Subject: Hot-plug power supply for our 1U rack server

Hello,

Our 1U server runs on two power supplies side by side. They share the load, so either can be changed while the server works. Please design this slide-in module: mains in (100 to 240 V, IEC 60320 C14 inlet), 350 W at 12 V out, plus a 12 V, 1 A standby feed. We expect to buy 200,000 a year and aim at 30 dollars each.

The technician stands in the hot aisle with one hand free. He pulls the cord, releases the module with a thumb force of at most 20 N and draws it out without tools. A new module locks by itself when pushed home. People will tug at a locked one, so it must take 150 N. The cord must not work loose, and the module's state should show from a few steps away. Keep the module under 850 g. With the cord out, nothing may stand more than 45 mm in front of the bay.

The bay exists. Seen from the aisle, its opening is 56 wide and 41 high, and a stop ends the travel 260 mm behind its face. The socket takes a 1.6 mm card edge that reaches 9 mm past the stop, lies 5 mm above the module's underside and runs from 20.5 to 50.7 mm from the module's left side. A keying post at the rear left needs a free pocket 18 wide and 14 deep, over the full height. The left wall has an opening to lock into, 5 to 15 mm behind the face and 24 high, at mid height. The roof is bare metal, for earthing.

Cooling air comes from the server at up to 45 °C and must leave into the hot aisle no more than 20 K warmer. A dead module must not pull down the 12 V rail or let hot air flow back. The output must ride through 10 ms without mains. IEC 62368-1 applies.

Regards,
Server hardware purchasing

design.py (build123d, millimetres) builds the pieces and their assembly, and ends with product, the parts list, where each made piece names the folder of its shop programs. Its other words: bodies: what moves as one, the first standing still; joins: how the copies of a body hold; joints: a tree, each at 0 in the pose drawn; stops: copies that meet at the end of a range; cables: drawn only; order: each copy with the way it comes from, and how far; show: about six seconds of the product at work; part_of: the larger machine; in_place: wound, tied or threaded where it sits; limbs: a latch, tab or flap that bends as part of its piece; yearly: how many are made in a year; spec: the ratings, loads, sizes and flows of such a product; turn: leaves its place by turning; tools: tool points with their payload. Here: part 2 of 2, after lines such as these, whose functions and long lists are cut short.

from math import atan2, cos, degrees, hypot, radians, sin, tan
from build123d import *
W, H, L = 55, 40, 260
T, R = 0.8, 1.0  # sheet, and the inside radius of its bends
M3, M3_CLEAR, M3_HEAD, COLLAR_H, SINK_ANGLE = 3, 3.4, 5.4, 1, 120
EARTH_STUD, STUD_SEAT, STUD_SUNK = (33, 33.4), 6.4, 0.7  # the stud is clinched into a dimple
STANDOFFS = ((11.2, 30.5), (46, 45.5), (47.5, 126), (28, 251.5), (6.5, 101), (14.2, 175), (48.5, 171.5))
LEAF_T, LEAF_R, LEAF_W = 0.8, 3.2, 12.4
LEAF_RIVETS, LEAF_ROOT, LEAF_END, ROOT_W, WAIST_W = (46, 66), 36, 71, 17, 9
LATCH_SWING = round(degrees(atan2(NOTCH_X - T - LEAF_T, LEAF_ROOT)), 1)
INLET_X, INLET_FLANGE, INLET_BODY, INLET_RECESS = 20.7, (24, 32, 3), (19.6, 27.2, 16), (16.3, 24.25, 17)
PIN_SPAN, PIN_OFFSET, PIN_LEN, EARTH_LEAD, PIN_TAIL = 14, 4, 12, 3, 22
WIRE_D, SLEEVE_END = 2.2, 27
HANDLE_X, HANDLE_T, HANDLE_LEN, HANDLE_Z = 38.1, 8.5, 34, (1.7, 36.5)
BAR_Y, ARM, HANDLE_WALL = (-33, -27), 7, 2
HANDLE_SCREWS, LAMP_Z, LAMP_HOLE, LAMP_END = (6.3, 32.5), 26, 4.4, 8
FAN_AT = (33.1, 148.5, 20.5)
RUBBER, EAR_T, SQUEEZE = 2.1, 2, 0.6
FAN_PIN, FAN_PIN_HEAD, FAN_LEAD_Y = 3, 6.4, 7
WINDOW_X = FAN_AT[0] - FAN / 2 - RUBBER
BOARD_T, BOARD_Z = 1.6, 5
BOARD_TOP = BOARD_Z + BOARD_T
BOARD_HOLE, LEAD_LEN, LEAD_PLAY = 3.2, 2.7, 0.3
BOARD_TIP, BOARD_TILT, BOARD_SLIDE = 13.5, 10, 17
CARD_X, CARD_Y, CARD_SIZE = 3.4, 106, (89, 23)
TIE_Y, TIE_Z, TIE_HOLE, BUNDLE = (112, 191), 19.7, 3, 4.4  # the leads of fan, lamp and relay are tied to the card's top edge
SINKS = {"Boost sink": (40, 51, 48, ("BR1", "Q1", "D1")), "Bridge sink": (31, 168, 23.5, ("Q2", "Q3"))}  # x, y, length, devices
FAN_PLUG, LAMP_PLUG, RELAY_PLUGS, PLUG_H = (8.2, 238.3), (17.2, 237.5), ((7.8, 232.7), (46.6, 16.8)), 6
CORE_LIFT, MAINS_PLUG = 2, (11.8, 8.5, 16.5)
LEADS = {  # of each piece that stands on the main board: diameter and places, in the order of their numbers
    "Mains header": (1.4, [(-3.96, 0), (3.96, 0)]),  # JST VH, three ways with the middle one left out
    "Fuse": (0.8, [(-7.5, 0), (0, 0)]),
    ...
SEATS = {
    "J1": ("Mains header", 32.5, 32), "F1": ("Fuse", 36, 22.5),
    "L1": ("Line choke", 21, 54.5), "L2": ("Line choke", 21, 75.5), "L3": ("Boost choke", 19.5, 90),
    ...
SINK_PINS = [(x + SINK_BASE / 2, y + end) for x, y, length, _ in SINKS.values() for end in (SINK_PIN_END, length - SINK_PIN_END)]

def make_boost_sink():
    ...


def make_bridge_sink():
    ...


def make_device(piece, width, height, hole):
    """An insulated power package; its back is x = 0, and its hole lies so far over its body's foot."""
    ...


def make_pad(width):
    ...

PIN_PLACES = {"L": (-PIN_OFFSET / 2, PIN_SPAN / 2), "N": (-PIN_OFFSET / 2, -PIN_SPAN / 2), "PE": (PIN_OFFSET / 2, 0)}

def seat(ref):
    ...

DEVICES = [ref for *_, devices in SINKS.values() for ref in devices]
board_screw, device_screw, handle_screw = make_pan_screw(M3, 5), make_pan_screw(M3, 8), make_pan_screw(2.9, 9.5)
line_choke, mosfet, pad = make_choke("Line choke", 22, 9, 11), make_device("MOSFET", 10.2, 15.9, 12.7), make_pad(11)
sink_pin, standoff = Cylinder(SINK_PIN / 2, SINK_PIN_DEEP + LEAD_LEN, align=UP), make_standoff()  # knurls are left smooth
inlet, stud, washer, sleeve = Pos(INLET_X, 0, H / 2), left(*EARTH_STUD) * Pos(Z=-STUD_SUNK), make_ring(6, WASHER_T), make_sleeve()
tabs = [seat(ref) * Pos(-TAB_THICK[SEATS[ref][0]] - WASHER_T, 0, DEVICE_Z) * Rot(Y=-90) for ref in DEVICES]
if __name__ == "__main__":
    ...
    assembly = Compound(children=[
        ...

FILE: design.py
        Pos(*SINKS["Boost sink"][:2], BOARD_TOP) * make_boost_sink(),  # Boost sink-1
        Pos(*SINKS["Bridge sink"][:2], BOARD_TOP) * make_bridge_sink(),  # Bridge sink-1
        *[Pos(x, y, BOARD_TOP - LEAD_LEN) * sink_pin for x, y in SINK_PINS],  # Sink pin
        seat("BR1") * make_device("Bridge", 22, 18.5, 14.6),  # Bridge-1

        seat("D1") * make_device("Boost diode", 10.2, 15.9, 12.7),  # Boost diode-1
        seat("Q1") * mosfet,  # Boost MOSFET-1
        *[seat(ref) * mosfet for ref in ("Q2", "Q3")],  # MOSFET
        seat("BR1") * make_pad(23),  # Wide pad-1
        *[seat(ref) * pad for ref in DEVICES[1:]],  # Pad
        *[place * washer for place in tabs],  # Spring washer
        *[place * device_screw for place in tabs],  # Device screw
    ])


def copies(name, count):
    return [f"{name}-{k + 1}" for k in range(count)]


def made(name, material, finish, **more):
    return {name: {"folder": name.lower().replace(" ", "_"), "material": material, "finish": finish, **more}}


def bought(name, what, material, finish, grams, **more):
    return {name: {"bought": what, "material": material, "finish": finish, "grams": grams, **more}}


def put(names, way, travel=45):
    return {"put": [names] if isinstance(names, str) else names, "from": way, "travel": travel}


def wire(d, finish, *through):
    return {"d": d, "finish": finish, "through": [["case", at, way] for at, way in through]}


def terminal(pole):
    """A wire leaves its tail straight through the sleeve."""
    return [((INLET_X + PIN_PLACES[pole][0], y, H / 2 + PIN_PLACES[pole][1]), BACK) for y in (PIN_TAIL, SLEEVE_END)]


def tied(layer):
    """A lead lies along the card's top edge."""
    return [((CARD_X + 1, y, CARD_TOP + BUNDLE * (layer + 0.5) / 2), BACK) for y in TIE_Y]


def plugged(way):
    _, x, y = SEATS["J1"]
    return (x + LEADS["Mains header"][1][way][0], y, BOARD_TOP + MAINS_PLUG[2]), UNDER


TOP, UNDER, LEFT, RIGHT, FRONT, BACK = (0, 0, 1), (0, 0, -1), (-1, 0, 0), (1, 0, 0), (0, -1, 0), (0, 1, 0)
STEEL, SPRING = "galvanised steel DX51D", "stainless spring steel 301"
FAN_NAME = "fan 38 x 38 x 28, 12 V 6 W 18 CFM 300 Pa, ball bearings, PWM"
INLET_NAME = "IEC 60320 C14 inlet, snap-in, 250 V 10 A"
STANDING = ["Mains header-1", "Fuse-1", "Line choke-1", "Line choke-2", "Boost choke-1", "Bulk capacitor-1", "Transformer-1", "Standby transformer-1", "Lamp header-1"]
ON_SINKS = ["Bridge-1", "Boost MOSFET-1", "Boost diode-1", "MOSFET-1", "MOSFET-2"]
PADS, HEADERS = ["Wide pad-1", *copies("Pad", 4)], ["Front header-1", "Rear header-1"]
SINK_OF_PIN = dict(zip(copies("Sink pin", 4), ["Boost sink-1"] * 2 + ["Bridge sink-1"] * 2))
RIVETS, CASE_SCREWS, FINGERS = copies("Rivet", 6), copies("Case screw", 7), copies("Grounding finger", 2)
SLEEVES, FAN_PINS, TIES = copies("Sleeve", 3), copies("Push pin", 2), copies("Cable tie", 2)
INLET_PINS = ["Inlet pin-1", "Inlet pin-2", "Inlet earth pin-1"]
CARD_TOP = BOARD_TOP + CARD_SIZE[1]


def sink_group(name, pins, devices):
    return {"group": name, "steps": [{"put": [f"{name}-1"]}, put(copies("Sink pin", 4)[pins], UNDER, 10), put(PADS[devices], LEFT, 10),
                                     put(ON_SINKS[devices], LEFT, 10), put(copies("Spring washer", 5)[devices], LEFT, 10),
                                     put(copies("Device screw", 5)[devices], LEFT, 15)]}


product = {
    "name": "350 W hot-plug server power supply",
    "yearly": 200000,
    "part_of": "rack server",
    "pieces": {
        **made("Base", STEEL, "zinc steel"),
        **made("Cover", STEEL, "zinc steel", set=True),
        **made("Nose", STEEL, "zinc steel"),
        **made("Grounding finger", SPRING, "stainless steel", flexible=True),
        **made("Latch leaf", SPRING, "stainless steel"),
        **made("Release tab", "PC-ABS V0", "#e2561c plastic"),
        **made("Handle", "PC", "clear"),
        **made("Left isolator", "silicone", "black rubber"),  # both of a compound rated UL 94 V-0
        **made("Right isolator", "silicone", "black rubber"),
        **made("Liner", "PC V0", "black plastic", flexible=True),
        **made("Front label", "PET", "white plastic"),
        **made("Rear label", "PET", "white plastic"),
        **made("Warning label", "PET", "#f0d455 plastic"),
        **made("Rating label", "PET", "dark grey plastic"),
        **made("Boost sink", "aluminium 6063-T6", "aluminium"),
        **made("Bridge sink", "aluminium 6063-T6", "aluminium"),
        **made("Main board", "FR4", "green plastic"),
        **made("Control card", "FR4", "green plastic"),
        **bought("Cord strap", "hook-and-loop cable tie 16 x 200", "fabric", "black fabric", 2),
        **bought("Inlet", INLET_NAME, "PA6-GF30 V0", "black plastic", 7),
        **bought("Inlet pin", INLET_NAME, "brass C260", "nickel", 1.3),
        **bought("Inlet earth pin", INLET_NAME, "brass C260", "nickel", 1.5),
        **bought("Fan frame", FAN_NAME, "PBT-GF30 V0", "black plastic", 32),
        **bought("Fan rotor", FAN_NAME, "PBT-GF30 V0", "black plastic", 13),
        **bought("Line choke", "common-mode choke 2 x 5 mH 6 A, ring 22 x 11", "copper", "copper", 17),
        **bought("Boost choke", "boost choke 600 uH 6 A, powder ring 26 x 15, 3 W", "copper", "copper", 42),
        **bought("Bulk capacitor", "snap-in electrolytic capacitor 220 uF 450 V 105 C 5000 h, ripple 1.5 A at 120 Hz, 30 x 25, terminals 4 long", "aluminium", "#1d2433 plastic", 27),
        **bought("Transformer", "resonant transformer PQ32/25, 16:1:1, 150 uH with 24 uH leakage, 350 VA, 5 W loss, reinforced insulation", "ferrite", "#d8b83a plastic", 75),
        **bought("Standby transformer", "flyback transformer EE16, 12 V 1 A and 18 V bias, reinforced insulation", "ferrite", "#d8b83a plastic", 7),
        **bought("Bridge", "bridge rectifier GBU8K 800 V 8 A, 6.5 W", "epoxy", "black plastic", 4),
        **bought("Boost diode", "silicon carbide diode 650 V 6 A, TO-220F, 1.5 W", "epoxy", "black plastic", 2),
        **bought("Boost MOSFET", "MOSFET 600 V 190 mOhm, TO-220F, 5 W", "epoxy", "black plastic", 2),
        **bought("MOSFET", "MOSFET 600 V 190 mOhm with fast body diode, TO-220F, 1.2 W", "epoxy", "black plastic", 2),
        **bought("Fuse", "ceramic fuse 5 x 20 T6.3AH 250 V, breaks 1500 A, with leads, sleeved", "ceramic", "black plastic", 1.5),
        **bought("Mains header", "header JST B2P3-VH, 250 V 10 A", "PA6 V0", "white plastic", 0.8),
        **bought("Mains plug", "latching plug JST VHR-3N with two crimp contacts, 250 V 10 A", "PA6 V0", "white plastic", 1.2),
        **bought("Push pin", "snap push pin 3 x 34", "PA6 V0", "black plastic", 0.3, flexible=True),
        **bought("Cable tie", "cable tie 2.5 x 100", "PA6 V0", "white plastic", 0.1, flexible=True),
        **bought("Pad", "insulating thermal pad 20 x 11 x 0.3, glass-backed", "silicone", "grey rubber", 0.1),
        **bought("Wide pad", "insulating thermal pad 20 x 23 x 0.3, glass-backed", "silicone", "grey rubber", 0.2),
        **bought("Lamp", "LED 3 mm green and amber, 20 mA, on a sleeved two-core lead with a JST PH plug", "PC", "green plastic", 0.2),
        **bought("Lamp clip", "panel clip for a 3 mm LED, hole 4.4", "PA6 V0", "white plastic", 0.05),
        **bought("Lamp header", "header JST B2B-PH-K", "PA6 V0", "white plastic", 0.1),
        **bought("Front header", "right-angle pin header 1 x 7, pitch 2.54", "PBT-GF30 V0", "black plastic", 0.5),
        **bought("Rear header", "right-angle pin header 1 x 10, pitch 2.54, two pins left out", "PBT-GF30 V0", "black plastic", 1),
        **bought("Sink pin", "knurled solder pin 1.6 x 7.7, tinned", "brass C260", "tin", 0.1),
        **bought("Rivet", "countersunk blind rivet 2.4 x 4", "steel", "zinc steel", 0.1, set=True),
        **bought("Standoff", "self-clinching standoff M3 x 5 for thin sheet, knurled", "steel", "zinc steel", 0.2,
                 threads=[{"male": False, "d": M3, "pitch": 0.5, "from": [0, 0, BOARD_Z], "to": [0, 0, 0]}]),
        **bought("Case screw", "thin countersunk screw M3 x 5, cross recess, locking patch", "steel", "zinc steel", 0.3,
                 threads=[{"male": True, "d": M3, "pitch": 0.5, "from": [0, 0, -0.7], "to": [0, 0, -5]}]),
        **bought("Earth stud", "self-clinching stud M3 x 6 for thin sheet, knurled", "steel", "zinc steel", 0.4,
                 threads=[{"male": True, "d": M3, "pitch": 0.5, "from": [0, 0, -1.5], "to": [0, 0, -6]}]),
        **bought("Toothed washer", "toothed lock washer DIN 6798 A 3.2", "steel", "zinc steel", 0.06),
        **bought("Spring washer", "curved spring washer DIN 137 A 3", "steel", "zinc steel", 0.06),
        **bought("Sleeve", "heat-shrink sleeve 4.8 x 11, 600 V, flame-retardant", "PVC", "black plastic", 0.05),
        **bought("Earth lug", "ring terminal M3 for 0.75 mm2", "copper", "tin", 0.4),
        "Earth nut": {"bought": "ISO4032 M3"},
        "Board screw": {"bought": "ISO7045 M3x5"},  # with a locking patch
        "Device screw": {"bought": "ISO7045 M3x8"},
        "Handle screw": {"bought": "TAPPING 2.9x9.5"},
    },
    "bodies": {"case": ["Base-1"], "rotor": ["Fan rotor-1"]},

    "joins": [
        *[[f, "Cover-1", "stake"] for f in FINGERS],
        *[[s, "Base-1", "press"] for s in (*copies("Standoff", len(STANDOFFS)), "Earth stud-1")],  # clinched
        *[[r, "Nose-1" if r in RIVETS[:4] else "Latch leaf-1", "stake"] for r in RIVETS],  # blind rivets, drawn up from outside
        ["Release tab-1", "Latch leaf-1", "press"],
        ["Inlet-1", "Nose-1", "snap"], ["Lamp clip-1", "Nose-1", "snap"], ["Lamp-1", "Lamp clip-1", "snap"],
        ["Mains plug-1", "Mains header-1", "snap"],
        *[[sleeve, pin, "crimp"] for sleeve, pin in zip(SLEEVES, INLET_PINS)],  # shrunk on with hot air
        ["Cord strap-1", "Handle-1", "tie"],  # it closes on itself by hook and loop
        *[[f"{side} isolator-1", "Fan frame-1", "snap"] for side in ("Left", "Right")],
        *[[pin, "Fan frame-1", "snap"] for pin in FAN_PINS],
        *[[tie, "Control card-1", "tie"] for tie in TIES],
        *[[f"{k} label-1", "Cover-1", "glue"] for k in ("Front", "Rear", "Warning")],
        ["Rating label-1", "Nose-1", "glue"],
        *[[pin, sink, "press"] for pin, sink in SINK_OF_PIN.items()],
        *[[c, "Main board-1", "solder"] for c in (*STANDING, *ON_SINKS, *HEADERS, *SINK_OF_PIN)],  # the tall ones also stand in silicone
        *[[c, "Control card-1", "solder"] for c in HEADERS],
    ],
    "joints": [{"name": "fan", "type": "hinge", "on": "case", "moves": "rotor", "at": FAN_AT, "axis": BACK}],
    # The leaf bends all along from its front rivet
    "limbs": [{"name": "latch", "of": "Latch leaf-1", "box": [[-5, -30, -12], [12, LEAF_ROOT, 12]], "at": [T + LEAF_T, LEAF_ROOT, 0],
               "axis": TOP, "range": [0, LATCH_SWING], "with": ["Release tab-1"]}],
    "stops": [{"joint": "latch", "at": LATCH_SWING, "between": ["latch", "Nose-1"]}],
    "cables": [
        wire(WIRE_D, "brown plastic", *terminal("L"), ((30, 36, 32), RIGHT), plugged(1)),
        # The neutral arches over the other two wires, so that the plug can be lifted off its pins
        wire(WIRE_D, "blue plastic", *terminal("N"), ((14.5, 33, 20), TOP), ((14.5, 32, 28), TOP), ((22, 32, 34), RIGHT), plugged(0)),
        wire(WIRE_D, "#8fbf2a plastic", *terminal("PE"), ((17, 36, 27), BACK), ((15, 46, 33.4), BACK), ((8, 51, 33.4), LEFT),
             ((STUD_SUNK + T + 1.5, EARTH_STUD[0] + 10.5, EARTH_STUD[1]), FRONT)),
        # The leads of fan, lamp and relay cross the mains side, so each has a sleeve for 600 V over its cores; their plugs are not drawn
        wire(2.4, "black plastic", *[((x, FAN_AT[1] + FAN_LEAD_Y, FAN_AT[2]), LEFT) for x in (WINDOW_X + RUBBER, WINDOW_X)], ((8, 168, CARD_TOP - 1), BACK),
             ((CARD_X + BOARD_T + 1.3, TIE_Y[1], CARD_TOP - 1), BACK), ((10, 228, 28), BACK), ((*FAN_PLUG, BOARD_TOP + PLUG_H), UNDER)),
        wire(2, "black plastic", ((HANDLE_X, LAMP_END, LAMP_Z), BACK), ((36, 22, 35.5), BACK), ((22, 60, 35.5), BACK), ((7, 95, 34.5), BACK),
             *tied(1), ((14, 222, 33), BACK), ((*LAMP_PLUG, BOARD_TOP + PLUG_H), UNDER)),
        wire(2, "black plastic", ((*RELAY_PLUGS[1], BOARD_TOP + PLUG_H), TOP), ((*RELAY_PLUGS[1], 22), TOP), ((45, 28, 30), BACK), ((20, 58, 32.5), BACK),
             ((6, 90, 31), BACK), *tied(0), ((4.5, 218, 30), BACK), ((*RELAY_PLUGS[0], BOARD_TOP + PLUG_H), UNDER)),
    ],
    "order": [
        {"put": ["Base-1"]},
        put(copies("Standoff", len(STANDOFFS)), UNDER, 10), put("Earth stud-1", LEFT, 10), put("Liner-1", TOP),
        put("Latch leaf-1", RIGHT, 10), put(RIVETS[4:], LEFT, 10),
        sink_group("Boost sink", slice(0, 2), slice(0, 3)),
        sink_group("Bridge sink", slice(2, 4), slice(3, 5)),
        {"group": "card", "steps": [{"put": ["Control card-1"]}, put(HEADERS, RIGHT, 10)]},
        {"group": "board", "steps": [{"put": ["Main board-1"]}, put("@Boost sink", TOP), put("@Bridge sink", TOP), put(STANDING, TOP), put("@card", TOP)]},
        {"group": "nose", "steps": [{"put": ["Nose-1"]}, put("Rating label-1", FRONT, 5), put("Lamp clip-1", FRONT, 8), put("Handle-1", FRONT, 10),
                                    put(copies("Handle screw", 2), BACK, 30), put("Lamp-1", BACK, 15),
                                    put(["Inlet-1", *INLET_PINS], FRONT, 60), put(SLEEVES, BACK, 15)]},  # the inlet is wired on the bench
        put("@nose", FRONT, 60), put(RIVETS[:2], LEFT, 10), put(RIVETS[2:4], RIGHT, 10),
        # The board goes in tilted: its front end slides under the nose's roof, and its rear comes down past the key
        {"put": ["@board"], "turn": {"at": (0, BOARD_TIP, BOARD_Z), "axis": RIGHT, "angle": BOARD_TILT}, "path": [(0, BOARD_SLIDE, 0), (0, 0, H)]},
        put(copies("Board screw", len(STANDOFFS)), TOP),
        put("Mains plug-1", TOP), put("Earth lug-1", RIGHT, 8), put("Toothed washer-1", RIGHT, 8), put("Earth nut-1", RIGHT, 8),
        put("Release tab-1", FRONT, 20),
        {"group": "fan", "steps": [{"put": ["Fan frame-1", "Fan rotor-1"]}, put("Left isolator-1", LEFT, 15), put("Right isolator-1", RIGHT, 15),
                                   put(FAN_PINS, FRONT, 40)]},
        put("@fan", TOP), {"put": TIES, "in_place": "tied"},
        {"group": "cover", "steps": [{"put": ["Cover-1"]}, {"put": FINGERS, "path": [(0, -4.8, 0), (0, 0, 10)]}]},
        put("@cover", TOP),
        put(CASE_SCREWS[:3], LEFT, 10), put(CASE_SCREWS[3:6], RIGHT, 10), put(CASE_SCREWS[6], TOP, 10),
        put(["Front label-1", "Rear label-1", "Warning label-1"], TOP, 5),
        {"put": ["Cord strap-1"], "in_place": "wound"},
    ],
    "show": [{"light": True, "seconds": 1}, {"move": {"fan": 1800}, "seconds": 3, "steady": True}, {"light": False, "seconds": 0.4},
             {"move": {"latch": LATCH_SWING}, "seconds": 0.8}, {"move": {"latch": 0}, "seconds": 0.8}],
    "spec": {
        "size": [W, None, H], "grams": 720, "volts": 230, "watts": 350,  # it takes 100 to 240 V, and its amps are those at 100 V
        "mates": [["Inlet-1", "C14"]],
        "swap": {"pull": FRONT, "grip": "Handle-1", "release": "latch", "tools": False},
        "air": {"in": BACK, "watts": 35, "rise": 15, "inlet": 45},
        "amps": {"Inlet pin-1": 4.8, "Inlet pin-2": 4.8},
        "live": {"Inlet pin-1": 230, "Inlet pin-2": 230},
        "loads": [{"on": "Handle-1", "newtons": 150, "way": FRONT, "at": [HANDLE_X, BAR_Y[1], H / 2]}],
    },
}
